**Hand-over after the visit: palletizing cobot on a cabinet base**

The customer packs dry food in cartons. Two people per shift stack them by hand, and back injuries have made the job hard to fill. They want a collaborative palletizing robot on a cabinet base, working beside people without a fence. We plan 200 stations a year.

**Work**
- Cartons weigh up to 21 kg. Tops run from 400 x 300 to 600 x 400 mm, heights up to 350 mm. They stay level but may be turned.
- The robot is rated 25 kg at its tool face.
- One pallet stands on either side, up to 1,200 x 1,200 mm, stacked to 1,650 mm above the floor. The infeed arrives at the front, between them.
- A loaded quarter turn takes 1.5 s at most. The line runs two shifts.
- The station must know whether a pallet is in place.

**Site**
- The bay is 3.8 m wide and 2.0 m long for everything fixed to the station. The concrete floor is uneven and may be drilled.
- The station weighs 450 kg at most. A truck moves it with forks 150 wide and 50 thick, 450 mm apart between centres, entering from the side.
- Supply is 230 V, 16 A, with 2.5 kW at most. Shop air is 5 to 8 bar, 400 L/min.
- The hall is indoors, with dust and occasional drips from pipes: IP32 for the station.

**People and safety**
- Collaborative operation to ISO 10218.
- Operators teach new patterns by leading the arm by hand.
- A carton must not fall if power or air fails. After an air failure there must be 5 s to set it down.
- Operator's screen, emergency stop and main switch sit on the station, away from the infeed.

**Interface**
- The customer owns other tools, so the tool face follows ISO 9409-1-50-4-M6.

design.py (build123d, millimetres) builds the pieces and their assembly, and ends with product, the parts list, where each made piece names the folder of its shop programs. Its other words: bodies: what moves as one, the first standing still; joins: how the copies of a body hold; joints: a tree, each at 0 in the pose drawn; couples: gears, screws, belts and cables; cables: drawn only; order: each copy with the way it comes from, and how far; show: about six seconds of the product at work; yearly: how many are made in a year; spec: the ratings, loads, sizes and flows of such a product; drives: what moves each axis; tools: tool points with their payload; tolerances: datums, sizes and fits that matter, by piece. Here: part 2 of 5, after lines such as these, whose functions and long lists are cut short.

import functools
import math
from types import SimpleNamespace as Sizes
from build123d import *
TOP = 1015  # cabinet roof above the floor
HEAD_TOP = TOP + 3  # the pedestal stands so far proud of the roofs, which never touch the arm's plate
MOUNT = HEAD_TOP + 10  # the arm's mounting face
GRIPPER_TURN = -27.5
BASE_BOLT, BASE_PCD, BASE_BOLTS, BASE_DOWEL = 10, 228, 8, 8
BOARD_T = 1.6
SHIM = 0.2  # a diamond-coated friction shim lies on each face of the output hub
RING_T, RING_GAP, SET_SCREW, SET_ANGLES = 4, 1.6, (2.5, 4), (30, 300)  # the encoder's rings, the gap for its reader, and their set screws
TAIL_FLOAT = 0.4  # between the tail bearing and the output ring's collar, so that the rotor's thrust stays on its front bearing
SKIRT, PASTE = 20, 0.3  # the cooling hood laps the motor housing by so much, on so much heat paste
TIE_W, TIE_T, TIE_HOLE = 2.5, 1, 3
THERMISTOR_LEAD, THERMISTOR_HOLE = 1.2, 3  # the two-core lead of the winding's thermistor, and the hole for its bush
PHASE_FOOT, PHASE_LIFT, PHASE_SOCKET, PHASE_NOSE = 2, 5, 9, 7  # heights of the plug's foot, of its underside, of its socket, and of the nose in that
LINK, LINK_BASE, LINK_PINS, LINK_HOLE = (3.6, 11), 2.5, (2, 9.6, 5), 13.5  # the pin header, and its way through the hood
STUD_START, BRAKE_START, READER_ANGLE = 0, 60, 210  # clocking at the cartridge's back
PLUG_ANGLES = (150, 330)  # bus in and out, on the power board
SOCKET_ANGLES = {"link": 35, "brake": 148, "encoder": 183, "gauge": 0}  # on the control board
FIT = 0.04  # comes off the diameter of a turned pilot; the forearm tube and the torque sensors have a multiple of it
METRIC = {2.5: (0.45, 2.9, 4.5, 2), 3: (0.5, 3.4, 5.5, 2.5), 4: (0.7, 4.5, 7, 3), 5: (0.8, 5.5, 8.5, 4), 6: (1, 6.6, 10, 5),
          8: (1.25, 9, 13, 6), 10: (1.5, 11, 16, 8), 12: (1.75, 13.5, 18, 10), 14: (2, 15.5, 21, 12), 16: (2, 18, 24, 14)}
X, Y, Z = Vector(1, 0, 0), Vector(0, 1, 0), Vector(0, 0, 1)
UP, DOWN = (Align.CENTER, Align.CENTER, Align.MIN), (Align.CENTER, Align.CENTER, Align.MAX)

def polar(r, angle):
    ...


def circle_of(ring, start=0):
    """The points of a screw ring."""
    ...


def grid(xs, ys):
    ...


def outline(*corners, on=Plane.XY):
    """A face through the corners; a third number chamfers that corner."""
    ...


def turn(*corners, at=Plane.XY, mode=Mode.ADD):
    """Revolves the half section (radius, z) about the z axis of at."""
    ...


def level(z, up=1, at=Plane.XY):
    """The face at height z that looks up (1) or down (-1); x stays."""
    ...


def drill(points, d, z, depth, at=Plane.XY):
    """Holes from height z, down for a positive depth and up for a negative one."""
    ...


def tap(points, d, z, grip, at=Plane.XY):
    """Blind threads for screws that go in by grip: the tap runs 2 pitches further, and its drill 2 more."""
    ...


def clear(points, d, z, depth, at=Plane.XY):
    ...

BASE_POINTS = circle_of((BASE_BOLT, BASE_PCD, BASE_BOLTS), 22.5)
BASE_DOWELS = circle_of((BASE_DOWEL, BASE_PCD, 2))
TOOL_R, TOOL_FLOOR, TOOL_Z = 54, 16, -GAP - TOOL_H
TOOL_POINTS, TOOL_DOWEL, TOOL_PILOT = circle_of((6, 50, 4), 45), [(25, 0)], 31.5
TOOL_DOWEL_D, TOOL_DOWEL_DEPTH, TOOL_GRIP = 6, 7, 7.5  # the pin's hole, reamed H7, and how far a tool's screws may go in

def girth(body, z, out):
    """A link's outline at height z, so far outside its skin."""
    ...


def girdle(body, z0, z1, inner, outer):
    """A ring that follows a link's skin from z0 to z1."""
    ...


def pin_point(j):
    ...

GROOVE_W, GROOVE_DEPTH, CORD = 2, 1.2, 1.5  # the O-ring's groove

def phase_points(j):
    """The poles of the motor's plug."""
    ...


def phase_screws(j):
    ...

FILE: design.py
def make_cooling_hood(j):
    """A spun can that leads the power board's heat into the motor housing; z = 0 is the inside of its floor, and its skirt looks down."""
    r, depth = j.stator / 2 + j.sleeve_wall + PASTE, j.hood_z - j.rear_z + SKIRT
    with BuildPart() as hood:
        revolve(folded([(j.board[1] / 2, 0), (r, 0), (r, -depth)], j.hood_t, j.hood_corner, Plane.XZ), Axis.Z)
        clear(circle_of(j.stud_ring, STUD_START), j.stud_ring[0], 0, -j.hood_t)
        window(0, j.phase_y, 2 * j.phase_pitch + j.phase_w + 1.5, j.phase_w + 1.5, j.phase_w / 4, j.hood_t, level(j.hood_t))
        drill([socket_point(j, "link")], LINK_HOLE, 0, -j.hood_t)
    return hood.part


def socket_point(j, name):
    return polar(j.board[1] / 2 + 6.5 if name == "gauge" else j.board[0] / 2 - 7, SOCKET_ANGLES[name])


def tie_holes(j):
    """A cable tie through each pair takes the leads' weight and twist off their plug."""
    return [Rot(0, 0, angle) * Pos(j.tie[0], side * j.tie[1] / 2) for angle in PLUG_ANGLES for side in (1, -1)]


def plug_radius(j):
    return (j.board[0] - j.plug[0]) / 2 - 1.5


def plug_poles(j):
    """The two power pins of a bus plug, from its middle."""
    return [(0.15 * j.plug[0], side * 0.24 * j.plug[1]) for side in (1, -1)]


def make_board(j, notched, drilled=True):
    """The bare control board (notched for the motor's plug) or power board."""
    with BuildPart() as board:
        with BuildSketch():
            Circle((j.board[0] if notched else j.power_d) / 2)
            Circle(j.board[1] / 2, mode=Mode.SUBTRACT)
            with Locations(*circle_of(j.stud_ring, STUD_START)):
                Circle(j.stud_ring[0] / 2 + 0.1, mode=Mode.SUBTRACT)
            if notched:
                with Locations((0, j.notch_y)):
                    Circle(9, mode=Mode.SUBTRACT)
            else:
                with Locations(*tie_holes(j)):
                    Circle(TIE_HOLE / 2, mode=Mode.SUBTRACT)
            if drilled and not notched:
                with Locations(*[Rot(0, 0, angle) * Pos(plug_radius(j) + x, y) for angle in PLUG_ANGLES for x, y in plug_poles(j)], *[Pos(*p) for p in phase_points(j)]):
                    Circle(j.pole_d / 2, mode=Mode.SUBTRACT)
        extrude(amount=BOARD_T)
    return board.part


# Bought parts of a cartridge
def make_ring(bore, d, width, edge=0.2):
    """A plain ring from z = 0 up: bush, spacer, wave washer."""
    with BuildPart() as ring:
        turn((bore / 2, 0), (d / 2, 0, edge), (d / 2, width, edge), (bore / 2, width))
    return ring.part


def make_race(size, inner):
    d, big, b = size
    p, h, play = (d + big) / 4, min((big - d) / 8, b / 4), 0.1
    with BuildPart() as race:
        if inner:
            turn((d / 2, 0, 0.3), (p - play, 0), (p - play, b / 2 - h), (p, b / 2 - h), (p + h, b / 2), (p, b / 2 + h), (p - play, b / 2 + h), (p - play, b), (d / 2, b, 0.3))
        else:
            turn((p + play, 0), (big / 2, 0, 0.3), (big / 2, b, 0.3), (p + play, b), (p + play, b / 2 + h), (p + play + h, b / 2), (p + play, b / 2 - h))
    return race.part


def make_shim(bore, d, points, screw):
    with BuildPart() as shim:
        turn((bore / 2, 0), (d / 2, 0), (d / 2, SHIM), (bore / 2, SHIM))
        clear(points, screw, SHIM, SHIM)
    return shim.part


def make_lip_seal(size):
    r, big, b = size[0] / 2, size[1] / 2, size[2]
    t = min(b, big - r) / 4
    with BuildPart() as seal:
        turn((r + t / 2, 0), (big, 0), (big, b, t / 3), (big - t, b), (big - t, t), (r + 1.5 * t, t), (r + 1.2 * t, 0.8 * b), (r + t / 3, 0.8 * b), (r - 0.25, 0.6 * b), (r + t / 2, 0.4 * b))
    return seal.part


def make_grommet(hole, t):
    """Pushed from above into a hole in a sheet whose face is z = 0."""
    with BuildPart() as grommet:
        turn((hole / 2 - 1.5, -t - 1.5), (hole / 2 + 0.2, -t - 1.5, 0.5), (hole / 2 + 0.2, 0), (hole / 2 + 2.5, 0), (hole / 2 + 2.5, 1.5, 0.5), (hole / 2 - 1.5, 1.5))
    return grommet.part


def make_o_ring(bore):
    with BuildPart() as ring:
        Torus(bore / 2 + CORD / 2, CORD / 2)
    return ring.part


def make_circular_spline(j):
    with BuildPart() as ring:
        turn((0.501 * j.pitch_d, 0), (j.spline_d / 2 - 0.01, 0, 0.6), (j.spline_d / 2 - 0.01, j.spline_w, 0.6), (0.501 * j.pitch_d, j.spline_w))
        clear(circle_of(j.spline_screws), j.spline_screws[0], 0, -j.spline_w)
        drill(pin_point(j), j.spline_pin[0] + 0.2, 0, -j.spline_w)
    return ring.part


def make_flexspline(j):
    r, t, boss, top = 0.4965 * j.pitch_d, 0.012 * j.pitch_d, j.cup_boss[0] / 2, j.cup_depth + j.spline_w - 0.5
    with BuildPart() as cup:
        turn((j.cup_bore / 2, 0), (boss, 0), (boss, t), (r - 3 * t, t), (r - t / 2, 3.5 * t), (r - t / 2, j.cup_depth - t), (r, j.cup_depth), (r, top), (r - 1.5 * t, top),
             (r - 1.5 * t, 4 * t), (r - 3.5 * t, 2 * t), (boss, 2 * t), (boss, j.cup_boss[1]), (j.cup_bore / 2, j.cup_boss[1]))
        clear(circle_of(j.cup_screws), j.cup_screws[0], 0, -j.cup_boss[1])
    return cup.part


def make_wave_generator(j):
    """With its thin ball bearing; z = 0 is the face that is screwed to the shaft. Its ground collar runs in the seal and holds the fixed bearing's inner ring."""
    r, front, recess, track = 0.476 * j.pitch_d, j.spline_z + 0.5 - j.shaft_z, j.ball[0] / 2 + 2, 0.41 * j.pitch_d
    pilot, collar, end = j.ball[0] / 2 + 0.01, j.shaft_seal[0] / 2, j.ball_z - j.shaft_z
    with BuildPart() as plug_:
        turn((j.shaft_bore / 2, 0), (pilot, 0), (pilot, end), (collar, end, 0.4), (collar, 3), (r, 3, 0.4), (r, front, 0.4), (track + 0.03 * j.pitch_d, front), (track + 0.03 * j.pitch_d, front + 3),
             (track - 0.03 * j.pitch_d, front + 3), (track - 0.03 * j.pitch_d, front), (recess, front), (recess, -5), (j.shaft_bore / 2, -5))
        clear(circle_of(j.wave_screws, 45), j.wave_screws[0], 0, 5)
    return plug_.part


def make_stator(j):
    r, gap = j.stator / 2 - 0.02, j.air_gap_d / 2
    with BuildPart() as stator:
        turn((gap, 0), (gap + 1, 0), (gap + 1, -j.winding, 1), (r - 2.5, -j.winding, 1), (r - 2.5, 0), (r, 0), (r, j.stack), (r - 2.5, j.stack), (r - 2.5, j.stack + j.winding, 1),
             (gap + 1, j.stack + j.winding, 1), (gap + 1, j.stack), (gap, j.stack))
    return stator.part


def make_rotor(j):
    r = j.air_gap_d / 2 - 0.6
    with BuildPart() as rotor:
        turn((j.rotor_bore / 2, 0), (r, 0), (r, j.stack + 2), (j.rotor_bore / 2, j.stack + 2))
        with PolarLocations(r, 14):
            Box(3, 0.8, j.stack + 2, align=UP, mode=Mode.SUBTRACT)  # between the magnets
    return rotor.part


def disc_radius(j):
    return j.brake_screws[1] / 2 - j.brake_screws[0] - 0.5


def reader_points(j):
    return [polar(j.ring_d / 2 + 5.5, READER_ANGLE + side * 12 * 56 / j.ring_d * 0.8) for side in (1, -1)]


def make_brake_body(j):
    """Yoke, coil, armature and pressure plate, with the disc's room between the last two."""
    r, bore, d = j.brake_d / 2, j.ball[0] / 2 + 3, j.brake_screws[0]
    with BuildPart() as body:
        turn((bore, 0), (r, 0), (r, j.brake_l, 0.5), (bore, j.brake_l), (bore, 4.7), (disc_radius(j) + 0.5, 4.7), (disc_radius(j) + 0.5, 1.8), (bore, 1.8))
        clear(circle_of(j.brake_screws, BRAKE_START), d, 0, -j.brake_l)
        drill(circle_of(j.brake_screws, BRAKE_START), METRIC[d][2] + 0.5, j.brake_l, d + 0.5)
        drill(circle_of(j.stud_ring, STUD_START), j.stud_ring[0], j.brake_l, 6.8)
        drill(reader_points(j) + phase_screws(j), 2.5, j.brake_l, 6)
        half = j.lead_pitch + j.lead_d / 2 + 1
        block(-half, half, j.lead_way, r, 0, j.brake_l, Mode.SUBTRACT)  # the motor's leads pass here, outside the coil
        if j.thermistor_r < r:  # and the thermistor's here
            with Locations(Rot(0, 0, SOCKET_ANGLES["brake"])):
                block(j.thermistor_r - THERMISTOR_LEAD, r, -THERMISTOR_LEAD, THERMISTOR_LEAD, 0, j.brake_l, Mode.SUBTRACT)
    return body.part


def make_brake_disc(j):
    r = j.ball[0] / 2
    with BuildPart() as disc:
        turn((0, 0.3), (r + 2.5, 0.3), (r + 2.5, 2), (disc_radius(j), 2), (disc_radius(j), 4.5), (r + 2.5, 4.5), (r + 2.5, 9), (0, 9))
        with BuildSketch():
            Circle(r + 0.02)
            Rectangle(2 * r - 1.96, 3 * r, mode=Mode.INTERSECT)
        extrude(amount=10, mode=Mode.SUBTRACT)
    return disc.part


def set_screw_frames(bore):
    """Where the set screws of an encoder ring touch the shaft; z points outward."""
    return [Plane(Rot(0, 0, angle) * Pos(bore / 2, 0, RING_T / 2) * Rot(0, 90, 0)) for angle in SET_ANGLES]


def make_encoder_ring(j, shaft, collar):
    """Its track is on the face toward the other ring. The output ring is set on a feeler over the reader's tongue; its collar keeps the tail bearing in, but leaves it free to float."""
    bore = (shaft + FIT) / 2
    with BuildPart() as ring:
        turn((bore, 0), (j.ring_d / 2, 0, 0.2), (j.ring_d / 2, RING_T, 0.2), (bore, RING_T))
        if collar:
            turn((bore, 0), (bore, TAIL_FLOAT - RING_GAP), (bore + 1.2, TAIL_FLOAT - RING_GAP), (bore + 1.2, 0))
        for frame in set_screw_frames(shaft):
            drill([(0, 0)], SET_SCREW[0], -1, -j.ring_d / 2, frame)
    return ring.part


def make_encoder_reader(j):
    """Its tongue lies between the two rings, 0.3 from each."""
    r, low, high = j.ring_d / 2 + 0.5, 1 + RING_T + 0.3, 1 + RING_T + RING_GAP - 0.3
    with BuildPart() as reader:
        with Locations(Rot(0, 0, READER_ANGLE)):
            block(r, r + 9, -3, 3, 0, high)
            block(r - 4, r, -3, 3, low, high)
            block(r + 2, r + 8, -6, 6, 0, 2)
        with Locations(*reader_points(j)):
            Cylinder(3, 2, align=UP)
        clear(reader_points(j), 2.5, 2, 2)
    return reader.part


def make_gauge_bridge(j):
    """Eight strain gauges on a foil ring, bonded across the four beams, and their amplifier."""
    r = sum(j.windows) / 2
    with BuildPart() as bridge:
        turn((j.windows[0] + 0.5, 0), (j.windows[1] - 1, 0), (j.windows[1] - 1, -0.4), (j.windows[0] + 0.5, -0.4))
        with Locations((r - 0.3, 0, -0.4)):
            Box(2.5, 8, 1.4, align=DOWN)
    return bridge.part


def make_stud(d, length):
    with BuildPart() as stud:
        with BuildSketch():
            RegularPolygon({2.5: 5, 3: 5.5}[d] / 2, 6, major_radius=False)
        extrude(amount=length)
        Cylinder(d / 2, 6, align=DOWN)
        drill([(0, 0)], d, length, min(length - 0.5, 7))
    return stud.part


def make_bus_plug(length, width, height):
    """A keyed, latching plug in its right-angle socket; the cable leaves along -x."""
    with BuildPart() as plug_:
        Box(length, width, height - 1, align=UP)
        with Locations((-1, 0, 0)):
            Box(6, 3, height, align=UP)  # latch
    return plug_.part


def phase_outline(j, inset, z):
    """The section of the motor's plug and socket; the two corners toward the axis are square, as its key."""
    w = j.phase_w - 2 * inset
    face = Face.make_rect(2 * j.phase_pitch + w, w)
    return Pos(0, j.phase_y, z) * face.fillet_2d(0.45 * w, face.vertices().group_by(Axis.Y)[-1])


def make_motor_plug(j):
    """Stands on the brake's back, z = 0. The leads' crimped contacts click into it from below."""
    (x, y), inner, top = j.phase_screw, j.phase_y - j.phase_w / 2, j.power_z - j.back_z - PHASE_SOCKET
    with BuildPart() as plug_:
        block(-x - 3, x + 3, y - 2.4, inner, 0, PHASE_FOOT)
        block(-j.phase_pitch, j.phase_pitch, inner - 1.5, inner + 0.2, 0, PHASE_LIFT + 3)
        extrude(phase_outline(j, 0, PHASE_LIFT), top - PHASE_LIFT, dir=(0, 0, 1))
        extrude(phase_outline(j, 1, top), PHASE_NOSE, dir=(0, 0, 1))
        chamfer(plug_.faces().sort_by(Axis.Z)[-1].edges(), 0.6)
        drill(phase_points(j), j.phase_w - 2.6, PHASE_LIFT, -6)
        clear(phase_screws(j), 2.5, PHASE_FOOT, PHASE_FOOT)
    return plug_.part


def make_motor_socket(j):
    """Under the power board, whose underside is z = 0."""
    with BuildPart() as socket_:
        extrude(phase_outline(j, 0, 0), PHASE_SOCKET, dir=(0, 0, -1))
        extrude(phase_outline(j, 0.9, -PHASE_SOCKET), PHASE_NOSE + 0.2, dir=(0, 0, 1), mode=Mode.SUBTRACT)
    return socket_.part


def make_link_header():
    with BuildPart() as header:
        Box(*LINK, LINK_BASE, align=UP)
        with Locations((0, 0, LINK_BASE)):
            Box(*LINK_PINS, align=UP)
        chamfer(header.faces().sort_by(Axis.Z)[-1].edges(), 0.5)
    return header.part


def make_link_socket(height):
    """z = 0 is its mouth."""
    with BuildPart() as socket_:
        Box(*LINK, height, align=UP)
        Box(*[size + 0.2 for size in LINK_PINS], align=UP, mode=Mode.SUBTRACT)
    return socket_.part


def make_cable_tie(j):
    low, high = -BOARD_T, j.plug[2] - 2
    with BuildPart() as tie:
        with BuildSketch(Plane.YZ):
            with Locations((0, (low + high) / 2)):
                RectangleRounded(j.tie[1] + TIE_T, high - low + 2 * TIE_T, TIE_T)
                Rectangle(j.tie[1] - TIE_T, high - low, mode=Mode.SUBTRACT)
        extrude(amount=TIE_W / 2, both=True)
    return tie.part


def make_fuse_holder():
    with BuildPart() as holder:
        turn((0, 0), (6, 0, 2), (6, 20), (7, 20), (7, 26), (6, 26), (6, FUSE_L, 2), (0, FUSE_L))
    return holder.part


def make_arm_plug():
    """Its coupling nut screws onto the socket's nose, whose end is z = 0; its gland grips the cable."""
    with BuildPart() as plug_:
        turn((0, 0), (20, 0), (20, -15), (24, -15, 1), (24, 35), (14, 48), (14, ARM_PLUG_L, 2), (0, ARM_PLUG_L))
    return plug_.part


FUSE_L, ARM_PLUG_L = 45, 65


# ---------------------------------------------------------------- Screws, nuts and pins
def make_set_screw(d, length):
    with BuildPart() as screw:
        turn((0, 0), (d / 2, 0), (d / 2, -length, 0.12 * d), (0, -length))
        with BuildSketch():
            RegularPolygon(0.26 * d, 6, major_radius=False)
        extrude(amount=-0.4 * length, mode=Mode.SUBTRACT)
    return screw.part


def make_screw(kind, d, length):
    _, _, head, key = METRIC[d]
    tip = [(d / 2, -length), (0, -length)]
    with BuildPart() as screw:
        if kind == "ISO4762":
            top = d
            turn((0, top), (head / 2, top, d / 10) if d > 8 else (head / 2, top), (head / 2, 0), (d / 2, 0), *tip)
        elif kind == "ISO7380":
            top, key = 0.55 * d, {3: 2, 4: 2.5, 5: 3, 6: 4, 8: 5}[d]
            r = {3: 5.7, 4: 7.6, 5: 9.5, 6: 10.5, 8: 14}[d] / 2
            turn((0, top), (0.42 * r, top), (0.75 * r, 0.7 * top), (r, 0.2 * top), (r, 0), (d / 2, 0), *tip)
        else:
            top, key = 0, {3: 2, 4: 2.5, 5: 3, 6: 4}[d]
            turn((0, 0), (1.12 * d, 0), (d / 2, -0.62 * d), *tip)
        with BuildSketch(Plane.XY.offset(top)):
            RegularPolygon(key / 2, 6, major_radius=False)
        extrude(amount=-(0.55 if kind == "ISO4762" else 0.33) * d, mode=Mode.SUBTRACT)
    return screw.part


def make_nut(d, across, height):
    with BuildPart() as nut:
        with BuildSketch():
            RegularPolygon(across / 2, 6, major_radius=False)
            Circle(d / 2, mode=Mode.SUBTRACT)
        extrude(amount=height)
    return nut.part


def make_lock_nut(d, across, height, collar):
    with BuildPart() as nut:
        add(make_nut(d, across, height))
        turn((d / 2, height), (0.47 * across, height), (0.4 * across, collar), (d / 2, collar))
    return nut.part


def make_clinch_nut():
    with BuildPart() as nut:
        turn((3, -0.9), (CLINCH_HOLE / 2, -0.9), (CLINCH_HOLE / 2, 0), (5.5, 0), (5.5, 4), (3, 4))
    return nut.part


def make_dowel(d, length):
    with BuildPart() as pin:
        turn((0, 0), (d / 2, 0, d / 10), (d / 2, length, d / 10), (0, length))
    return pin.part


CLINCH_HOLE = 8.7


# ---------------------------------------------------------------- Sheet and stock
def folded(points, t, r, on=Plane.XY):
    """The section of a bent sheet: points follow one face, and the metal lies to their left."""
    ps = [Vector(*p) for p in points]
    normals = [Vector(a.Y - b.Y, b.X - a.X).normalized() for a, b in zip(ps, ps[1:])]
    pairs = list(zip([normals[0], *normals], [*normals, normals[-1]]))
    others = [p + (m + n) * (t / (1 + m.dot(n))) for p, (m, n) in zip(ps, pairs)]
    face = Face(Wire.make_polygon(ps + others[::-1]))
    for p, q, (m, n) in list(zip(ps, others, pairs))[1:-1]:
        for corner, radius in zip((p, q), (r + t, r) if m.cross(n).Z > 0 else (r, r + t)):
            face = face.fillet_2d(radius, [min(face.vertices(), key=lambda v: (Vector(v) - corner).length)])
    return on * face


EDGE_BREAK = 0.4  # ground onto the cut edges that a hand meets, before coating; small pieces are tumbled
FINGER_GIRTH = 150  # smaller holes are filled by screws, grommets and buttons


def sheet_rims(piece, out, outer=True, openings=False):
    """The outline of the sheet's face that looks along out, and its openings that are large enough for a hand's fingers."""
    face = max((f for f in piece.faces().filter_by(GeomType.PLANE) if f.normal_at().dot(out) > 0.99), key=lambda f: f.area)
    return [face.outer_wire()] * outer, [wire for wire in face.inner_wires() if openings and wire.length > FINGER_GIRTH]


def break_edges(piece, out, **which):
    chamfer([edge for wires in sheet_rims(piece, out, **which) for wire in wires for edge in wire.edges()], EDGE_BREAK)


def block(x0, x1, y0, y1, z0, z1, mode=Mode.ADD):
    with Locations(((x0 + x1) / 2, (y0 + y1) / 2, (z0 + z1) / 2)):
        Box(abs(x1 - x0), abs(y1 - y0), abs(z1 - z0), mode=mode)


def window(x, y, w, h, r, depth, at=Plane.XY, turned=0):
    """A rounded opening from the face of at, so deep."""
    face = Face.make_rect(w, h)
    extrude(at.location * Pos(x, y) * Rot(0, 0, turned) * face.fillet_2d(r, face.vertices()), depth, dir=-at.z_dir, mode=Mode.SUBTRACT)


def make_flat_bar(w, h, length):
    with BuildPart() as bar:
        Box(length, w, h, align=(Align.MIN, Align.CENTER, Align.MIN))
    return bar.part


def make_box_tube(w, h, wall, length):
    """Along x, from 0."""
    with BuildPart() as tube:
        with BuildSketch(Plane.YZ):
            RectangleRounded(w, h, 2 * wall)
            RectangleRounded(w - 2 * wall, h - 2 * wall, wall, mode=Mode.SUBTRACT)
        extrude(amount=length)
    return tube.part


# ---------------------------------------------------------------- Gripper; z = 0 is the tool face
BRACKET_T, STEM_D, STEM_FILLET = 4, 28, 5
STEM_TOP_D, STEM_TOP_T, STEM_FOOT_D, STEM_FOOT_T = 96, 9, 88, 8
GRIP_Z = -202  # the body's top
STEM_L = -GRIP_Z - BRACKET_T
STEM_POINTS, STEM_PILOT, STEM_SPIGOT, STEM_DOWEL, DRIVER_HOLE = circle_of((6, 68, 4)), 16, 4, [(-24, 0)], 11
GRIP_L, GRIP_W, GRIP_H, GRIP_CORNER, GRIP_CHAMFER = 375, 265, 56, 10, 2
GRIP_WALL, GRIP_RIB, GRIP_TOP, POCKET_R, NOTCH = 6, 10, 3.5, 12, (40, 10)
MIDDLE_NOTCH = 90  # room for the heads of the stem's screws
PLATE_T, FOAM_T = 3, 20
GASKET, SQUEEZED = 1.5, 1.2  # the gripper's flat gaskets
VALVES, VALVE_D, FOAM_HOLE = grid([58 * (k - 2.5) for k in range(6)], [58 * (k - 1.5) for k in range(4)]), 8, 38
PLATE_SCREWS = [*grid((-170, -60, 60, 170), (3 - GRIP_W / 2, GRIP_W / 2 - 3)), *grid((3 - GRIP_L / 2, GRIP_L / 2 - 3), (-60, 60))]
EJECTORS, EXHAUST_BACK, EJECTOR_BACK = ((-153, 88), (-102, 88)), 50, 25  # the air inlets; exhaust and screw lie behind them
EJECTOR_HOLES = ((0, 10.5), (-EJECTOR_BACK, METRIC[5][1]), (-EXHAUST_BACK, 12.5))  # y from the inlet, diameter
EJECTOR_W, FITTING_L = 24, 12
SWITCH_AT, SWITCH_SIZE, SWITCH_PORT, SWITCH_SCREWS = (-110, -70), (76, 50), 12, ((-28, 0), (28, 0))
HOSE_D, HOSE_LEG, HOSE_END, HOSE_DROP, BRACKET_W = 35, 66, 101, 84, 55


def make_hose_bracket():
    """A ring under the tool flange with a leg that ends in a foot for the hose's fitting; the leg is square to the cabinet."""
    with BuildPart() as bracket:
        extrude(folded([(-HOSE_END - 28, -HOSE_DROP - BRACKET_T), (-HOSE_LEG + BRACKET_T, -HOSE_DROP - BRACKET_T), (-HOSE_LEG + BRACKET_T, -BRACKET_T), (0, -BRACKET_T)], BRACKET_T, BRACKET_T, Plane.XZ), BRACKET_W / 2, both=True)
        Cylinder(TOOL_R + 2, BRACKET_T, align=DOWN)
        turned = Plane(Rot(0, 0, GRIPPER_TURN))
        clear(TOOL_POINTS, 6, 0, BRACKET_T, turned)
        drill([(0, 0)], TOOL_PILOT + 0.4, 0, BRACKET_T)
        drill(TOOL_DOWEL, 6.3, 0, BRACKET_T, turned)
        drill([(-HOSE_END, 0)], 25.4, -HOSE_DROP, BRACKET_T)
    return bracket.part


def make_stem():
    """Turned in one piece; z = 0 is its foot. The upper spigot passes the bracket and centres in the tool flange, the lower one in the gripper."""
    r, neck, spigot, pilot, top = STEM_D / 2, STEM_L - STEM_TOP_T, (TOOL_PILOT - FIT) / 2, STEM_PILOT / 2 - FIT, STEM_L + BRACKET_T + STEM_SPIGOT
    with BuildPart() as stem:
        turn((0, -STEM_SPIGOT), (pilot, -STEM_SPIGOT, 0.5), (pilot, 0), (STEM_FOOT_D / 2, 0), (STEM_FOOT_D / 2, STEM_FOOT_T), (r, STEM_FOOT_T),
             (r, neck), (STEM_TOP_D / 2, neck), (STEM_TOP_D / 2, STEM_L), (spigot, STEM_L), (spigot, top, 0.5), (0, top))
        fillet(stem.edges().filter_by(GeomType.CIRCLE).filter_by(lambda edge: abs(edge.radius - r) < 0.01), STEM_FILLET)
        clear(TOOL_POINTS, 6, STEM_L, STEM_TOP_T)
        drill(TOOL_DOWEL, TOOL_DOWEL_D, STEM_L, STEM_TOP_T)
        drill(TOOL_POINTS, DRIVER_HOLE, 0, -STEM_FOOT_T)  # the head's screws and their driver pass the foot
        drill(STEM_POINTS, 6, 0, -STEM_FOOT_T)
        drill(STEM_DOWEL, 5, 0, -STEM_FOOT_T)
    return stem.part


POCKET_L, POCKET_W = (GRIP_L - GRIP_RIB) / 2 - GRIP_WALL, (GRIP_W - GRIP_RIB) / 2 - GRIP_WALL
POCKETS = grid(*[(-(size + GRIP_RIB) / 2, (size + GRIP_RIB) / 2) for size in (POCKET_L, POCKET_W)])
NOTCHES = [(x, 0) for x in (-GRIP_L / 4, GRIP_L / 4)] + [(0, y) for y in (-GRIP_W / 4, GRIP_W / 4)]


def make_gripper_body():
    """A tub, open downward; notches in its ribs make the four pockets one vacuum chamber."""
    with BuildPart() as body:
        with BuildSketch():
            RectangleRounded(GRIP_L, GRIP_W, GRIP_CORNER)
        extrude(amount=-GRIP_H)
        chamfer(body.faces().sort_by(Axis.Z)[-1].edges(), GRIP_CHAMFER)
        under = level(-GRIP_H, -1)
        for x, y in POCKETS:
            window(x, y, POCKET_L, POCKET_W, POCKET_R, GRIP_H - GRIP_TOP, under)
        for x, y in NOTCHES:
            window(x, y, NOTCH[0], NOTCH[0], POCKET_R, NOTCH[1], under)
        window(0, 0, MIDDLE_NOTCH, MIDDLE_NOTCH, POCKET_R, NOTCH[1], under)
        clear(STEM_POINTS, 6, 0, GRIP_H)
        drill([(0, 0)], STEM_PILOT, 0, STEM_SPIGOT + 1)
        drill(STEM_DOWEL, 5.05, 0, 7)
        tap(PLATE_SCREWS, 3, -GRIP_H, -6.2)
        for back, d in EJECTOR_HOLES:
            drill([(x, y + back) for x, y in EJECTORS], d, 0, GRIP_TOP)
        drill([SWITCH_AT], SWITCH_PORT, 0, GRIP_TOP)
        clear(SWITCH_SCREWS, 3, 0, GRIP_TOP, Plane((*SWITCH_AT, 0)))
    return body.part


def make_ejector_gasket():
    """Closes the chamber round the ejector's inlet, screw and exhaust."""
    with BuildPart() as gasket:
        with BuildSketch():
            with Locations((0, -EXHAUST_BACK / 2)):
                RectangleRounded(EJECTOR_W - 2, EXHAUST_BACK + EJECTOR_W - 2, 5)
        extrude(amount=GASKET)
        for back, d in EJECTOR_HOLES:
            drill([(0, back)], d, GASKET, GASKET)
    return gasket.part


def make_switch_gasket():
    with BuildPart() as gasket:
        with BuildSketch():
            RectangleRounded(SWITCH_SIZE[0] - 2, SWITCH_SIZE[1] - 2, 3)
            RectangleRounded(SWITCH_SIZE[0] - 26, SWITCH_SIZE[1] - 12, 3, mode=Mode.SUBTRACT)
        extrude(amount=GASKET)
        clear(SWITCH_SCREWS, 3, GASKET, GASKET)
    return gasket.part


def make_gripper_gasket():
    with BuildPart() as gasket:
        with BuildSketch():
            RectangleRounded(GRIP_L, GRIP_W, GRIP_CORNER)
            with Locations(*POCKETS):
                RectangleRounded(POCKET_L - 2, POCKET_W - 2, POCKET_R, mode=Mode.SUBTRACT)
        extrude(amount=GASKET)
        clear(PLATE_SCREWS, 3, GASKET, GASKET)
    return gasket.part


def make_valve_plate():
    with BuildPart() as plate:
        with BuildSketch():
            RectangleRounded(GRIP_L, GRIP_W, GRIP_CORNER)
        extrude(amount=PLATE_T)
        drill(VALVES, VALVE_D, PLATE_T, PLATE_T)
        clear(PLATE_SCREWS, 3, PLATE_T, PLATE_T)
    return plate.part


def make_foam_pad():
    with BuildPart() as foam:
        with BuildSketch():
            RectangleRounded(GRIP_L, GRIP_W, GRIP_CORNER)
        extrude(amount=FOAM_T)
        drill(VALVES, FOAM_HOLE, FOAM_T, FOAM_T)
    return foam.part


def make_check_valve():
    """A ball that the flow lifts onto its seat where no carton covers the hole; its shank is knurled."""
    with BuildPart() as valve:
        turn((2.5, 0), (VALVE_D / 2 + 0.045, 0, 0.3), (VALVE_D / 2 + 0.045, PLATE_T), (5.5, PLATE_T), (5.5, 10, 1), (1, 10), (1, 8), (2.5, 6.5))
    return valve.part


def make_ejector():
    """Hangs under the body's top; the inlet is at the origin, the silencer stands in the exhaust hole, the suction port looks down."""
    with BuildPart() as ejector:
        block(-EJECTOR_W / 2, EJECTOR_W / 2, -EXHAUST_BACK - EJECTOR_W / 2, EJECTOR_W / 2, -30, 0)
        with Locations((0, -EXHAUST_BACK, 0)):
            Cylinder(6, GRIP_TOP + SQUEEZED, align=UP)
        drill([(0, 0)], 10, 0, 10)
        drill([(0, -EJECTOR_BACK)], 5, 0, 10)
        drill([(0, 0), (0, -EXHAUST_BACK)], 4, 8, 30)
        drill([(0, 0)], 4, -1, EXHAUST_BACK, Plane((0, -1, -20), x_dir=(1, 0, 0), z_dir=(0, 1, 0)).offset(2))
        drill([(0, -EJECTOR_BACK)], 10, -20, 10)
    return ejector.part


def make_air_fitting():
    with BuildPart() as fitting:
        turn((2.5, -FITTING_L), (5, -FITTING_L), (5, 0), (8, 0), (8, 6), (6.5, 6), (6.5, 16), (7.5, 16), (7.5, 18), (4.05, 18), (4.05, 4), (2.5, 4))
    return fitting.part


def make_y_piece():
    with BuildPart() as y_piece:
        Cylinder(6.5, 16, align=UP)
        with Locations((-5.5, 0, 0), (5.5, 0, 0)):
            Cylinder(6.5, 14, align=DOWN)
        drill([(0, 0)], 8.1, 16, 12)
        drill([(-5.5, 0), (5.5, 0)], 8.1, -14, -10)
    return y_piece.part


def make_vacuum_switch():
    with BuildPart() as switch:
        Box(*SWITCH_SIZE, 18, align=UP)
        chamfer(switch.faces().sort_by(Axis.Z)[-1].edges(), 1)
        drill(SWITCH_SCREWS, 3, 0, -8)
        drill([(0, 0)], SWITCH_PORT, 0, -10)
        drill([(0, 7)], 8, SWITCH_SIZE[1] / 2, 16, Plane.XZ)
    return switch.part

# ---------------------------------------------------------------- Hose holders
STRAP_W, STRAP_T, STRAP_BOSS, BOSS_SUNK = 20, 0.8, 12, 5
HOLDER_L, HOLDER_W, HOLDER_R, HOLDER_H, HOLDER_EAR, HOLDER_SCREWS = 64, 20, 24, 46, 6, ((-27.5, 0), (27.5, 0))
HOLDER_RIB = (1.5, 1.5)  # depth in the hose's groove, and width


def make_strap(body, z, saddle):
    """A stainless band clamp round a link, with a square tapped boss whose face lies at the plane saddle."""
    with BuildPart() as strap:
        add(girdle(body, z - STRAP_W / 2, z + STRAP_W / 2, 0.08, 0.08 + STRAP_T))
        with BuildPart():
            with Locations(saddle):
                Box(STRAP_BOSS, STRAP_BOSS, 30, align=DOWN)
            add(Solid.make_loft([girth(body, z + s * STRAP_W, 0.5) for s in (-0.5, 0.5)], True), mode=Mode.SUBTRACT)
        drill([(0, 0)], 5, 0, 6.5, saddle)
    return strap.part


def make_holder(lid, rib=False):
    """The hose runs along y, HOLDER_H above the band's boss; the lid is the half above it. It slides, unless a rib in the lid sits in one of its grooves."""
    with BuildPart() as half:
        with Locations(Plane.XZ):
            Cylinder(HOLDER_R, HOLDER_W)
        split(bisect_by=Plane.XY, keep=Keep.TOP if lid else Keep.BOTTOM)
        Box(HOLDER_L, HOLDER_W, HOLDER_EAR, align=UP if lid else DOWN)
        fillet(half.edges().filter_by(Axis.Z), 3)
        if not lid:
            Box(HOLDER_W + 2, HOLDER_W, HOLDER_H + BOSS_SUNK, align=DOWN)
            window(0, 0, STRAP_BOSS + 0.5, STRAP_BOSS + 0.5, 0.3, BOSS_SUNK, level(-HOLDER_H - BOSS_SUNK, -1))
            clear([(0, 0)], 5, 0, HOLDER_H)
            drill([(0, 0)], 9.5, 0, HOLDER_H - 7)
        with Locations(Plane.XZ):
            Cylinder(HOSE_D / 2 + 0.4, HOLDER_W, mode=Mode.SUBTRACT)
        if rib:
            inner, w = HOSE_D / 2 - HOLDER_RIB[0], HOLDER_RIB[1] / 2
            revolve(outline((inner, -w), (HOLDER_R - 1, -w), (HOLDER_R - 1, w), (inner, w)), Axis((0, 0, 0), (0, -1, 0)), 180)
        clear(HOLDER_SCREWS, 4, HOLDER_EAR, 2 * HOLDER_EAR)
        drill(HOLDER_SCREWS, 8.8, *((HOLDER_R, HOLDER_R - HOLDER_EAR) if lid else (-HOLDER_EAR, HOLDER_R)))
    return half.part


# ---------------------------------------------------------------- Base frame
DECK, DECK_T = 120, 8
DECK_CORNER = 2
UNDER = DECK - DECK_T
BEAM_X, BEAM_W, BEAM_HALF, BEAM_T, BEAM_Z = -745, 145, 650, 3, 4
DECK_HALF, DECK_END, HALF, REAR = 400, 575, 195, 870
BEAM_BACK = BEAM_X + BEAM_W
EDGE_W, EDGE_H = 10, 20
FORKS, FORK_W, FORK_H, FORK_WALL = (-195, 248), 280, 95, 10  # parallel flanges
RAIL, RAIL_Y = (50, 70, 3), 120
FEET, FOOT_BOSS, GUIDE_BOSS = grid((-395, 505), (-350, 350)), (16, 35), (10, 22)  # thread and height of the feet's bosses
BEAM_WINDOW = (489, 39, 76, 40)  # y, z, width, height
SENSOR_BOX_X, SENSOR_BOX_W = -520, 147
ANCHOR_W, ANCHOR_T, ANCHOR_H, ANCHOR_BLOCK, ANCHOR_SCREWS = 85, 6, 78, 20, grid((-26, 26), (32, 64))
FRONT_ANCHOR_Y, REAR_ANCHOR_Y = 550, 152
SPLICE_Y, SPLICE_L, SPLICE_T = 400, 530, 20
SPLICE_BEAM_BOLTS, SPLICE_GUIDE_BOLTS = grid((420, 620), (-20, 20)), ((755, 0), (905, 0))  # y, and z from the guide's middle
GUIDE_W, GUIDE_H, GUIDE_Z, GUIDE_TIP, GUIDE_HOLE, GUIDE_HOLE_D = 40, 80, 51, 1720, 1595, 14
GUIDE_WINDOWS = ((830, 210), (1068, 95), (1258, 95), (1448, 95))  # middle, length
HOOD_L, SCANNER_X, SCANNER_SCREWS = 150, -672, ((0, -24), (0, 24))
GUARD_STUDS, GUARD_POST = ((-42, 28), (42, 28)), 50
CLEAT_X, CABINET_SCREWS, FLANGE_Y = -380, (420, 680), 178
PEDESTAL_BOLTS = grid((-140, 140), (-125, 0, 125))  # tapped through deck and fork channel after welding; the screws end inside the web
VESSEL_X, VESSEL_Y, VESSEL_H, VESSEL_SCREWS = 745, 70, 600, grid((-80, 80), (-80, 80))
SENSOR_SCREWS, DECK_HOLE_X, DECK_HOLE, BEAM_HOLE_Z, BEAM_HOLE = ((-20, 0), (20, 0)), -408, 30, 64, 24
SENSOR_Z, SENSOR_BOLTS, SENSOR_POST = 21, ((-20, 7), (20, 7)), (56, 30, 8)  # in the crossbeam: its height, its long screws, and the post behind it
HATCH_X, HATCH, HATCH_SLOT, HATCH_GAP = -665, (105, 440), (34, 70), 1  # the flush cover over the crossbeam
HATCH_SCREWS, HATCH_LEDGE = ((0, -208), (0, 208)), (30, 8, 120)
HATCH_EYE = Plane((0, 100, 0), x_dir=(0, 1, 0), z_dir=(0, 0, 1))  # the third scanner's guard stands here, open to the front
ANCHOR_LIFT = 4  # the brackets' slots follow the levelling feet by so much either way


def make_deck():
    half = [(BEAM_X, BEAM_HALF), (BEAM_BACK, BEAM_HALF), (BEAM_BACK, DECK_HALF), (DECK_END, DECK_HALF), (DECK_END, HALF), (REAR, HALF)]
    with BuildPart() as deck:
        extrude(outline(*half, *[(x, -y) for x, y in half[::-1]]), DECK_T, dir=(0, 0, 1))
        fillet(deck.edges().filter_by(Axis.Z), DECK_CORNER)
        window(HATCH_X, 0, *HATCH, 6, DECK_T, level(DECK_T))
        drill([(DECK_HOLE_X, 0)], DECK_HOLE, 0, -DECK_T)  # cable way
        drill(FEET, 18, 0, -DECK_T)
        drill(PEDESTAL_BOLTS, 12, 0, -DECK_T)
        drill(grid(CABINET_SCREWS, (-FLANGE_Y, FLANGE_Y)), 7, 0, -DECK_T)
        drill([(VESSEL_X + x, VESSEL_Y + y) for x, y in VESSEL_SCREWS], 6, 0, -DECK_T)
        break_edges(deck.part, Z, openings=True)
    return deck.part


def make_hatch(drilled=True):
    with BuildPart() as hatch:
        with BuildSketch():
            RectangleRounded(HATCH[0] - 2 * HATCH_GAP, HATCH[1] - 2 * HATCH_GAP, 6 - HATCH_GAP)
            RectangleRounded(*HATCH_SLOT, 4, mode=Mode.SUBTRACT)
        extrude(amount=-DECK_T)
        break_edges(hatch.part, Z, openings=True)
        drill(GUARD_STUDS, 5, 0, DECK_T, HATCH_EYE)
        drill(SCANNER_SCREWS, 11, 0, DECK_T, HATCH_EYE)  # room for the heads of the scanner's screws
        hole, head = METRIC[6][1] / 2, 1.12 * 6  # countersink for ISO 10642
        for x, y in HATCH_SCREWS * drilled:
            turn((0, -DECK_T), (hole, -DECK_T), (hole, hole - head), (head, 0), (0, 0), at=Plane((x, y, 0)), mode=Mode.SUBTRACT)
    return hatch.part


def make_tapped_bar(size, points, d):
    """Flat bar along x, threaded through its thickness."""
    with BuildPart() as bar:
        add(make_flat_bar(*size))
        drill(points, d, 0, -size[1])
    return bar.part


def make_sensor_post():
    """Stands in the crossbeam behind a pallet sensor; y = 0 is the sensor's bottom."""
    w, h, t = SENSOR_POST
    foot = BEAM_Z + BEAM_T - SENSOR_Z
    with BuildPart() as post:
        block(-w / 2, w / 2, foot, foot + h, 0, t)
        drill(SENSOR_BOLTS, 4, t, t)
    return post.part


def make_cleat():
    """The shroud's foot flange, whose edge is x = 0, slides under its nose."""
    with BuildPart() as cleat:
        extrude(outline((-20, 0), (-1, 0), (-1, T + 0.7), (14, T + 0.7), (14, 14, 4), (-20, 14, 4)), DECK_T / 2, both=True)
    return cleat.part


def make_fork_channel(x):
    """Along x and back down; the threads for the pedestal's screws run on through its web."""
    with BuildPart() as channel:
        Box(2 * (DECK_HALF - EDGE_W), FORK_W, FORK_H, align=UP)
        block(-DECK_HALF, DECK_HALF, FORK_WALL - FORK_W / 2, FORK_W / 2 - FORK_WALL, FORK_WALL, FORK_H, Mode.SUBTRACT)
        drill([(b, a - x) for a, b in PEDESTAL_BOLTS if abs(a - x) < FORK_W / 2], 12, 0, -FORK_WALL)
        for end in (X, -X):
            break_edges(channel.part, end)
    return channel.part


def trough(height, half):
    """A channel along y, open at the top, BEAM_W wide from x = 0."""
    extrude(folded([(0, height), (0, 0), (BEAM_W, 0), (BEAM_W, height)], BEAM_T, 3, Plane.XZ), half - BEAM_T, both=True)


def make_crossbeam():
    y, z, w, h = BEAM_WINDOW
    with BuildPart() as beam:
        trough(UNDER - BEAM_Z, BEAM_HALF)
        for side in (1, -1):
            window(side * y, z - BEAM_Z, w, h, 3, BEAM_T, Plane.YZ.offset(BEAM_W))
            clear([(side * a, GUIDE_Z - BEAM_Z + b) for a, b in SPLICE_BEAM_BOLTS], 10, BEAM_T, BEAM_T, Plane.YZ)
        drill([(0, BEAM_HOLE_Z - BEAM_Z)], BEAM_HOLE, BEAM_W, BEAM_T, Plane.YZ)  # the sensors' cables
    return beam.part


def make_trough_end(height, slot):
    with BuildPart() as end:
        with BuildSketch():
            Rectangle(BEAM_W, height, align=(Align.MIN, Align.MIN))
            fillet(vertices().group_by(Axis.Y)[0], 2 * BEAM_T)
        extrude(amount=BEAM_T)
        if slot:
            window(BEAM_T + 16, GUIDE_Z - BEAM_Z, 32.6, 72, 0.5, BEAM_T, level(BEAM_T))  # for the splice bar and the scanner's cable
    return end.part


def make_tail_beam():
    with BuildPart() as beam:
        trough(UNDER - EDGE_H - BEAM_Z, HALF)
    return beam.part


def make_sensor_cover():
    """Its face looks along -y."""
    w, h, face = SENSOR_BOX_W / 2, UNDER - EDGE_H - BEAM_Z, Plane.XZ
    with BuildPart() as cover:
        extrude(folded([(-w, 60), (-w, 0), (w, 0), (w, 60)], BEAM_T, 3), h, dir=(0, 0, 1))
        window(0, 26, 30, 18, 2, BEAM_T, face)
        clear([(a, 38) for a, _ in SENSOR_SCREWS], 4, 0, BEAM_T, face)
        drill([(-7, 40), (7, 40)], 3.2, 0, BEAM_T, face)  # for the sensor's two lamps
        for a, b in grid((-1, 1), (-1, 1)):
            window(38 * a, 32 + 19 * b, 14, 3.2, 1.5, BEAM_T, face, 45 * a * b)
    return cover.part


def make_pallet_sensor():
    """Looks along -y; tapped in its face, and with two holes right through."""
    with BuildPart() as sensor:
        block(-25, 25, 0, 32, 0, 36)
        window(0, 20, 28, 16, 2, 1, Plane.XZ)
        drill([(a, 32) for a, _ in SENSOR_SCREWS], 4, 0, 8, Plane.XZ)
        clear(SENSOR_BOLTS, 4, 0, 32, Plane.XZ)
    return sensor.part


def make_anchor_block():
    with BuildPart() as anchor:
        block(-ANCHOR_W / 2, ANCHOR_W / 2, 16, ANCHOR_H, 0, ANCHOR_BLOCK)
        drill(ANCHOR_SCREWS, 8, 0, -ANCHOR_BLOCK)
    return anchor.part


def make_anchor():
    """x is across, y is up, z points away from the frame."""
    with BuildPart() as anchor:
        extrude(folded([(0, ANCHOR_H), (0, 0), (ANCHOR_H, 0)], ANCHOR_T, 8, Plane.YZ), ANCHOR_W / 2, both=True)
        with BuildSketch():
            with Locations(*ANCHOR_SCREWS):
                SlotOverall(8 + 2 * ANCHOR_LIFT, METRIC[8][1], rotation=90)
        extrude(amount=ANCHOR_T, mode=Mode.SUBTRACT)
        drill([(0, 52)], 14, 0, ANCHOR_T, Plane.XZ)  # for an M12 floor anchor
    return anchor.part


def make_foot_boss(d, height):
    with BuildPart() as boss:
        turn((d / 2, 0), (d, 0, 0.5), (d, height), (d / 2, height))
    return boss.part


def make_levelling_foot(d, pad, height):
    r, k = pad / 2, pad / 100
    with BuildPart() as foot:
        turn((0, 0), (r, 0, 1), (r, 9 * k, 1), (0.3 * r, 23 * k), (d / 2, 23 * k), (d / 2, height, 1), (0, height))
        with BuildSketch(Plane.XY.offset(23 * k)):
            RegularPolygon({10: 13, 16: 19}[d] / 2, 6, major_radius=False)
        extrude(amount=13 * k)
    return foot.part


def make_splice_bar():
    with BuildPart() as bar:
        block(0, SPLICE_L, -35, 35, 0, SPLICE_T)
        drill([(y - SPLICE_Y, z) for y, z in SPLICE_BEAM_BOLTS], 10, SPLICE_T, SPLICE_T)
        clear([(y - SPLICE_Y, z) for y, z in SPLICE_GUIDE_BOLTS], 10, SPLICE_T, SPLICE_T)
    return bar.part


def make_guide():
    """Along x from the crossbeam's end; the windows look along +z, toward the pallet."""
    with BuildPart() as guide:
        add(make_box_tube(GUIDE_H, GUIDE_W, BEAM_T, GUIDE_TIP - BEAM_HALF))
        for y, length in GUIDE_WINDOWS:
            window(y - BEAM_HALF, 0, length, 52, 6, BEAM_T + 1, level(GUIDE_W / 2))
        drill([(GUIDE_HOLE - BEAM_HALF, 0)], GUIDE_HOLE_D, GUIDE_W / 2, BEAM_T)  # the scanner's cable
        clear([(y - BEAM_HALF, z) for y, z in SPLICE_GUIDE_BOLTS], 10, -GUIDE_W / 2, -BEAM_T)
    return guide.part


def make_tube_plug():
    with BuildPart() as plug_:
        with BuildSketch(Plane.YZ):
            RectangleRounded(GUIDE_H - 2 * BEAM_T, GUIDE_W - 2 * BEAM_T, BEAM_T)
        extrude(amount=-14)
    return plug_.part


HOOD_X, HOOD_TOP, HOOD_HOLE = BEAM_X + GUIDE_W, GUIDE_Z + GUIDE_H / 2 + BEAM_T, (BEAM_BACK - 18, 55)


def make_hood():
    """Covers the guide's tip and carries the scanner; y = 0 is its middle."""
    with BuildPart() as hood:
        extrude(folded([(BEAM_BACK, GUIDE_Z - GUIDE_H / 2), (BEAM_BACK, HOOD_TOP), (HOOD_X - 20, HOOD_TOP)], BEAM_T, 3, Plane.XZ), HOOD_L / 2, both=True)
        drill([(SCANNER_X, y) for _, y in SCANNER_SCREWS], 11, HOOD_TOP, BEAM_T)  # room for the heads of the scanner's screws
        drill([HOOD_HOLE], 10, HOOD_TOP, BEAM_T)  # the scanner's cable
    return hood.part


def make_hood_end():
    with BuildPart() as end:
        extrude(outline((HOOD_X, GUIDE_Z - GUIDE_H / 2), (BEAM_BACK - BEAM_T, GUIDE_Z - GUIDE_H / 2), (BEAM_BACK - BEAM_T, HOOD_TOP - BEAM_T, 3.2), (HOOD_X, HOOD_TOP - BEAM_T)), BEAM_T, dir=(0, 0, 1))
    return end.part


def make_scanner_guard():
    """Foot, narrow back and shade, bent as a C over the scanner; its back is at -y."""
    with BuildPart() as guard:
        extrude(folded([(38, 92), (-40, 92), (-40, 0), (38, 0)], BEAM_T, 3, Plane.YZ), GUARD_POST / 2, both=True)
        block(-50, 50, -28, 38, 0, BEAM_T)
        block(-39, 39, -28, 38, 92 - BEAM_T, 92)
        window(0, 24, 36, 18, 2, BEAM_T, Plane.XZ.offset(40))  # shows the scanner's display
        clear(SCANNER_SCREWS, 5, BEAM_T, BEAM_T)
        clear(GUARD_STUDS, 5, BEAM_T, BEAM_T)
    return guard.part


def make_scanner():
    with BuildPart() as scanner:
        Box(66, 66, 39, align=UP)
        fillet(scanner.edges().filter_by(Axis.Z), 6)
        turn((0, 39), (28, 39), (23, 76), (30, 76), (30, 81, 1.5), (0, 81))
        with Locations((-36, 0, 24), (36, 0, 24)):
            Cylinder(14, 16, rotation=(90, 0, 0))  # lugs for its tilt
        drill([(x, 24) for x in (-41, 41)], 8, 10, 20, Plane.XZ)
        window(0, 21, 32, 14, 2, 2, Plane.XZ.offset(33))  # display
        drill(SCANNER_SCREWS, 5, 0, -10)
    return scanner.part


# ---------------------------------------------------------------- Pedestal
PEDESTAL_FOOT, COLUMN_D, COLUMN_WALL, HEAD_W, HEAD_T = (330, 310, 15), 168, 5, 260, 20
COLUMN_L = HEAD_TOP - HEAD_T - DECK - PEDESTAL_FOOT[2]
GUSSET_T, MOUNT_W, MOUNT_HOLE_X, MOUNT_HOLE = 8, 270, (-68, 68), (5.5, 8)
CABLE_WAY, COLUMN_HOLE, WAY_Z, WAY_SIZE = 60, 25, 440, (300, 140, 20)  # the cables leave the column and pass the partition at WAY_Z


def make_pedestal_foot():
    with BuildPart() as foot:
        with BuildSketch():
            RectangleRounded(*PEDESTAL_FOOT[:2], 10)
            Circle(40, mode=Mode.SUBTRACT)
        extrude(amount=PEDESTAL_FOOT[2])
        clear(PEDESTAL_BOLTS, 12, 0, -PEDESTAL_FOOT[2])
    return foot.part


def make_column():
    with BuildPart() as column:
        turn((COLUMN_D / 2 - COLUMN_WALL, 0), (COLUMN_D / 2, 0), (COLUMN_D / 2, COLUMN_L), (COLUMN_D / 2 - COLUMN_WALL, COLUMN_L))
        drill([(0, WAY_Z - DECK - PEDESTAL_FOOT[2])], COLUMN_HOLE, COLUMN_D / 2, 12, Plane.YZ)  # the arm's cable
    return column.part


def make_gusset():
    with BuildPart() as gusset:
        extrude(outline((0, 0, 10), (70, 0), (70, 15), (15, 220), (0, 220)), GUSSET_T, dir=(0, 0, 1))
    return gusset.part


def make_pedestal_head():
    with BuildPart() as head:
        with BuildSketch():
            RectangleRounded(HEAD_W, HEAD_W, 10)
            Circle(CABLE_WAY / 2, mode=Mode.SUBTRACT)
        extrude(amount=HEAD_T)
        drill(BASE_POINTS, BASE_BOLT, 0, -HEAD_T)
        drill(BASE_DOWELS, BASE_DOWEL, 0, -HEAD_T)
    return head.part


def make_mounting_plate():
    t = MOUNT - HEAD_TOP
    with BuildPart() as plate:
        with BuildSketch():
            RectangleRounded(MOUNT_W, MOUNT_W, 6)
            Circle(CABLE_WAY / 2, mode=Mode.SUBTRACT)
        extrude(amount=t)
        clear(BASE_POINTS, BASE_BOLT, t, t)
        drill(BASE_DOWELS, BASE_DOWEL + 0.05, t, t)
        for side in (Plane.XZ, Plane(Rot(0, 0, 180) * Plane.XZ.location)):
            drill([(x, t / 2) for x in MOUNT_HOLE_X], MOUNT_HOLE[0], MOUNT_W / 2, MOUNT_HOLE[1], side)
    return plate.part


# ---------------------------------------------------------------- Shroud and cabinet, in the station's x and z
FRONT, SPLIT, BREAK, SLOPE = -430, 140, 510, 30
T, ROOF_R, ROOF_LEG, FOOT_FLANGE, CORNER_R = 1.5, 12, 24, 30, 45
CONSOLE_T = 2
CONSOLE = Plane((BREAK, 0, TOP), x_dir=(0, 1, 0), z_dir=(math.sin(math.radians(SLOPE)), 0, math.cos(math.radians(SLOPE))))  # its y runs up the slope
CONSOLE_L = (REAR - BREAK) / math.cos(math.radians(SLOPE))
SCREEN, SCREEN_AT, SCREEN_STUDS = (324, 200), -114, grid((-153, 153), (-91, 91))
BUTTONS, WELLS, WELL_D, WELL_DEPTH = [(y, -257) for y in (-138, -46, 46, 138)], ((-93, -342), (93, -342)), 104, 14
LAMPS = ((388, -138), (388, 138))
DOOR_X0, DOOR_X1, DOOR_Z0, DOOR_Z1, DOOR_BREAK, DOOR_GAP = 170, 795, 150, 978, 522, 2
DOOR_STOP, DOOR_RIB = (25, 3, 640), (20, 3, 520)  # width, thickness, length
DRIP_BARS = {"Top drip bar": (348, 180), "Sloped drip bar": (304, -SLOPE)}  # behind the gap over the door: length, way from its corner
TONGUE_Z, TONGUE_T = -T - DOOR_STOP[1] - 0.7, 3  # the latch's tongue clears the door stop by 0.7
LATCH_AT, LATCH_SCREWS, LOCK_Y = (758, 564), ((0, -50), (0, 50)), -48
HINGE_AT, HINGE_Z = (160, 184), (290, 700)
DOOR_VENT, REAR_VENT_Z, FRONT_VENT_Z, VENT, SMALL_VENT, GRILLE_T = (272, 865), 230, 300, 150, 114, 12
INLETS = ((-60, 192), (60, 192))  # mains and air, on the front
BOX_X0, BOX_X1, BOX_HALF, BOX_H, BOX_PORT = -360, -137, 75, 70, (-238, 33)
BOX_BAR, BOX_GRIP, BOX_BARS, BLANK_AT, BLANK, BLANK_HOLE = 10, 9, (BOX_X0 + 40, BOX_X1 - 40), (-290, 40), 30, 24
# The hose slides through the cable box and down a bent guide into the shroud, where a spring retractor keeps its spare length
HOSE_BUSH, BEND_Y, BEND_R, BEND_ANGLE, BEND_BORE, BEND_WALL = 40, -63, 105, 80, 38, 3  # the bush's thread; where the guide's bend starts, and its sizes
BEND_SLOT, BEND_FLANGE, BEND_MIDDLE, BEND_SCREWS = (46, 90), (72, 100, 3), 20, grid((-30, 30), (20,))
HOSE_STORED, COLLAR_L, COLLAR_EYE = 630, 20, -30  # from the guide to the hose's end, and the collar there
REEL_D, REEL_W, REEL_Z, REEL_FOOT, REEL_SCREWS, REEL_MOUTH = 110, 54, 195, 3, ((-65, 0), (65, 0)), (0, 64, 28)
LUG, LUG_HOLE, LUG_Z = (30, 8, 36), 24, (420, 930)  # the shroud is screwed to the partition from inside the cabinet
LUG_POINTS = grid((HALF - T - LUG_HOLE, T + LUG_HOLE - HALF), LUG_Z)
PLATE_X, PLATE_Z, PLATE_SIZE, PLATE_Y, PLATE_STUDS = 445, 655, (520, 380), -HALF + T + 15, grid((-245, 245), (-175, 175))
SHELF_X, SHELF_H, CONTROLLER, CONTROLLER_SCREWS = 410, 45, (420, 240, 230), grid((-222, 222), (-90, 90))
RIGHT = Plane((0, HALF, 0), x_dir=(-1, 0, 0), z_dir=(0, 1, 0))  # the outer face of the wall with the door
BACK, FACE = Plane.YZ.offset(REAR), Plane((FRONT, 0, 0), x_dir=(0, -1, 0), z_dir=(-1, 0, 0))


def under_console(x):
    """Height of the console's underside."""
    return TOP - (x - BREAK) * math.tan(math.radians(SLOPE)) - CONSOLE_T / math.cos(math.radians(SLOPE))


def vent_screws(size):
    return grid(*[(7 - size / 2, size / 2 - 7)] * 2)


def vent_holes(x, y, size, at):
    window(x, y, size - 26, size - 26, 3, T, at)
    clear([(x + a, y + b) for a, b in vent_screws(size)], 4, 0, T, at)


def wall(corners):
    """The side wall at -y, with its foot flange."""
    extrude(folded([(-HALF, TOP), (-HALF, DECK), (FOOT_FLANGE - HALF, DECK)], T, T, Plane.YZ.offset(corners[0][0])), corners[1][0] - corners[0][0], dir=(1, 0, 0))
    extrude(outline(*corners, on=Plane.XZ), HALF + 1, dir=(0, -1, 0), mode=Mode.INTERSECT)


def make_shroud_side():
    with BuildPart() as side:
        wall([(FRONT + T, DECK), (SPLIT, DECK), (SPLIT, TOP - ROOF_LEG), (FRONT + T, TOP - ROOF_LEG)])
    return side.part


def roof(x0, x1):
    extrude(folded([(HALF, TOP - ROOF_LEG), (HALF, TOP), (-HALF, TOP), (-HALF, TOP - ROOF_LEG)], T, ROOF_R - T, Plane.YZ.offset(x0)), x1 - x0, dir=(1, 0, 0))


def make_shroud_roof():
    """Its opening runs out at the rear, so that the shroud slides off from under the arm."""
    with BuildPart() as top:
        roof(FRONT + T, SPLIT)
        window(HEAD_W / 2, 0, 2 * HEAD_W + 4, HEAD_W + 4, 10, T, level(TOP))
        window(BOX_PORT[0], BEND_MIDDLE, *BEND_SLOT, 6, T, level(TOP))
        clear([(BOX_PORT[0] + x, y) for x, y in BEND_SCREWS], 4, TOP, T)
    return top.part


def make_shroud_front():
    with BuildPart() as front:
        with BuildSketch(FACE):
            with Locations((0, DECK)):
                Rectangle(2 * HALF, TOP - DECK, align=(Align.CENTER, Align.MIN))
            fillet(vertices().group_by(Axis.Y)[-1], ROOF_R)
        extrude(amount=-T)
        vent_holes(0, FRONT_VENT_Z, SMALL_VENT, FACE)
        drill(INLETS, 22.4, 0, T, FACE)
        break_edges(front.part, -X)
    return front.part


def side_corners():
    x = REAR - CORNER_R
    return [(SPLIT, DECK), (x, DECK), (x, under_console(x)), (BREAK, under_console(BREAK)), (BREAK, TOP - ROOF_LEG), (SPLIT, TOP - ROOF_LEG)]


def door_outline(inset):
    drop = (DOOR_X1 - DOOR_BREAK) * math.tan(math.radians(SLOPE))
    face = outline((DOOR_X0, DOOR_Z0), (DOOR_X1, DOOR_Z0), (DOOR_X1, DOOR_Z1 - drop), (DOOR_BREAK, DOOR_Z1), (DOOR_X0, DOOR_Z1))
    face = Face(face.outer_wire().offset_2d(-inset, Kind.INTERSECTION)) if inset else face
    return Plane.XZ.offset(-HALF) * face.fillet_2d(4 - inset, face.vertices())


def make_cabinet_side():
    with BuildPart() as side:
        wall(side_corners())
        drill([(x, -FLANGE_Y) for x in CABINET_SCREWS], CLINCH_HOLE, DECK, -T)
    return side.part


def make_door_side():
    with BuildPart() as side:
        add(make_cabinet_side().mirror(Plane.XZ))
        extrude(door_outline(0), T, dir=(0, -1, 0), mode=Mode.SUBTRACT)
        break_edges(side.part, Y, outer=False, openings=True)
    return side.part


def make_door():
    with BuildPart() as door:
        extrude(door_outline(DOOR_GAP), T, dir=(0, -1, 0))
        vent_holes(-DOOR_VENT[0], DOOR_VENT[1], VENT, RIGHT)
        drill([(-LATCH_AT[0], LATCH_AT[1])], 20.4, 0, T, RIGHT)
        clear([(a - LATCH_AT[0], b + LATCH_AT[1]) for a, b in LATCH_SCREWS], 4, 0, T, RIGHT)
        break_edges(door.part, Y)
    return door.part


def make_cabinet_roof():
    with BuildPart() as top:
        roof(SPLIT, BREAK - 1)
        block(HEAD_W / 2 + 2, SPLIT, -HEAD_W / 2 - 1, HEAD_W / 2 + 1, TOP - T, TOP)  # closes the shroud's opening behind the arm
        drill(LAMPS, 22.4, TOP, T)
    return top.part


def make_cabinet_back():
    """Both corners are rolled; their top edge climbs with the console, cut square to the sheet."""
    with BuildPart() as outer:
        with BuildSketch(Plane.XY.offset(DECK)):
            with Locations((REAR - 200, 0)):
                RectangleRounded(400, 2 * HALF, CORNER_R)
        extrude(amount=TOP - DECK)
        split(bisect_by=CONSOLE.offset(-CONSOLE_T), keep=Keep.BOTTOM)
    faces = [f for f in outer.faces() if f.bounding_box().min.X > REAR - CORNER_R - 0.01]
    with BuildPart() as back:
        for face in faces:
            add(Solid.thicken(face, -T))
        vent_holes(0, REAR_VENT_Z, VENT, BACK)
    return back.part


def make_console():
    with BuildPart() as console:
        with BuildSketch():
            Rectangle(2 * HALF, CONSOLE_L, align=(Align.CENTER, Align.MAX))
            fillet(vertices().group_by(Axis.Y)[0], CORNER_R + 3)
            fillet(vertices().group_by(Axis.Y)[-1], 8)
        extrude(amount=-CONSOLE_T)
        window(0, SCREEN_AT, SCREEN[0] - 30, SCREEN[1] - 30, 3, CONSOLE_T)
        clear([(x, y + SCREEN_AT) for x, y in SCREEN_STUDS], 4, 0, CONSOLE_T)
        drill(BUTTONS, 22.4, 0, CONSOLE_T)
        drill(WELLS, WELL_D, 0, CONSOLE_T)
        break_edges(console.part, Z, openings=True)
    return console.part


def make_switch_well():
    """A spun dish under the console; z = 0 is its rim's face."""
    with BuildPart() as well:
        r = WELL_D / 2
        revolve(folded([(r + 9, 0), (r, 0), (r - 12, -WELL_DEPTH), (11.2, -WELL_DEPTH)], T, 3, Plane.XZ), Axis.Z)
    return well.part


def make_partition():
    """Closes the cabinet toward the shroud; the cables pass through its window."""
    with BuildPart() as partition:
        a, b = HALF - T, PEDESTAL_FOOT[1] / 2 + 5
        extrude(outline((-a, DECK + T, 2), (-b, DECK + T), (-b, 175), (b, 175), (b, DECK + T), (a, DECK + T, 2), (a, TOP - T, 11), (-a, TOP - T, 11)), T, dir=(0, 0, 1))
        window(0, WAY_Z, *WAY_SIZE, T, level(T))
        clear(LUG_POINTS, 6, T, T)
    return partition.part


def make_edge_trim():
    """Lines the partition's window, whose face is z = 0."""
    w, h, r = WAY_SIZE
    with BuildPart() as trim:
        for out, z, height in ((0.2, -T - 2, T + 2), (5, 0, 2)):
            with BuildSketch(Plane.XY.offset(z)):
                RectangleRounded(w + 2 * out, h + 2 * out, r + out)
                RectangleRounded(w - 4, h - 4, r - 2, mode=Mode.SUBTRACT)
            extrude(amount=height)
    return trim.part


def make_angle(leg, t, length):
    with BuildPart() as angle:
        extrude(outline((0, 0), (leg, 0), (leg, t), (t, t), (t, leg), (0, leg), on=Plane.YZ), length, dir=(1, 0, 0))
    return angle.part


def make_cable_box():
    with BuildPart() as box:
        extrude(folded([(BOX_HALF, 0), (BOX_HALF, BOX_H), (-BOX_HALF, BOX_H), (-BOX_HALF, 0)], T, T, Plane.YZ.offset(BOX_X0)), BOX_X1 - BOX_X0, dir=(1, 0, 0))
        drill([BOX_PORT], HOSE_BUSH + 0.4, BOX_HALF, T, Plane.XZ)
        window(*BLANK_AT, BLANK_HOLE, BLANK_HOLE, 2, T, Plane.XZ.offset(BOX_HALF))
        clear([(x, BOX_BAR / 2) for x in BOX_BARS], 3, BOX_HALF, 2 * BOX_HALF, Plane.XZ)
    return box.part


def make_cable_box_end():
    a, b = BOX_HALF - T, BOX_H - T
    with BuildPart() as end:
        extrude(outline((-a, 0), (a, 0), (a, b, T + 0.1), (-a, b, T + 0.1), on=Plane.YZ), T, dir=(1, 0, 0))
    return end.part


BOX_BAR_ENDS = [Plane((0, side * (BOX_HALF - T - 0.1), BOX_BAR / 2), z_dir=(0, side, 0)) for side in (1, -1)]
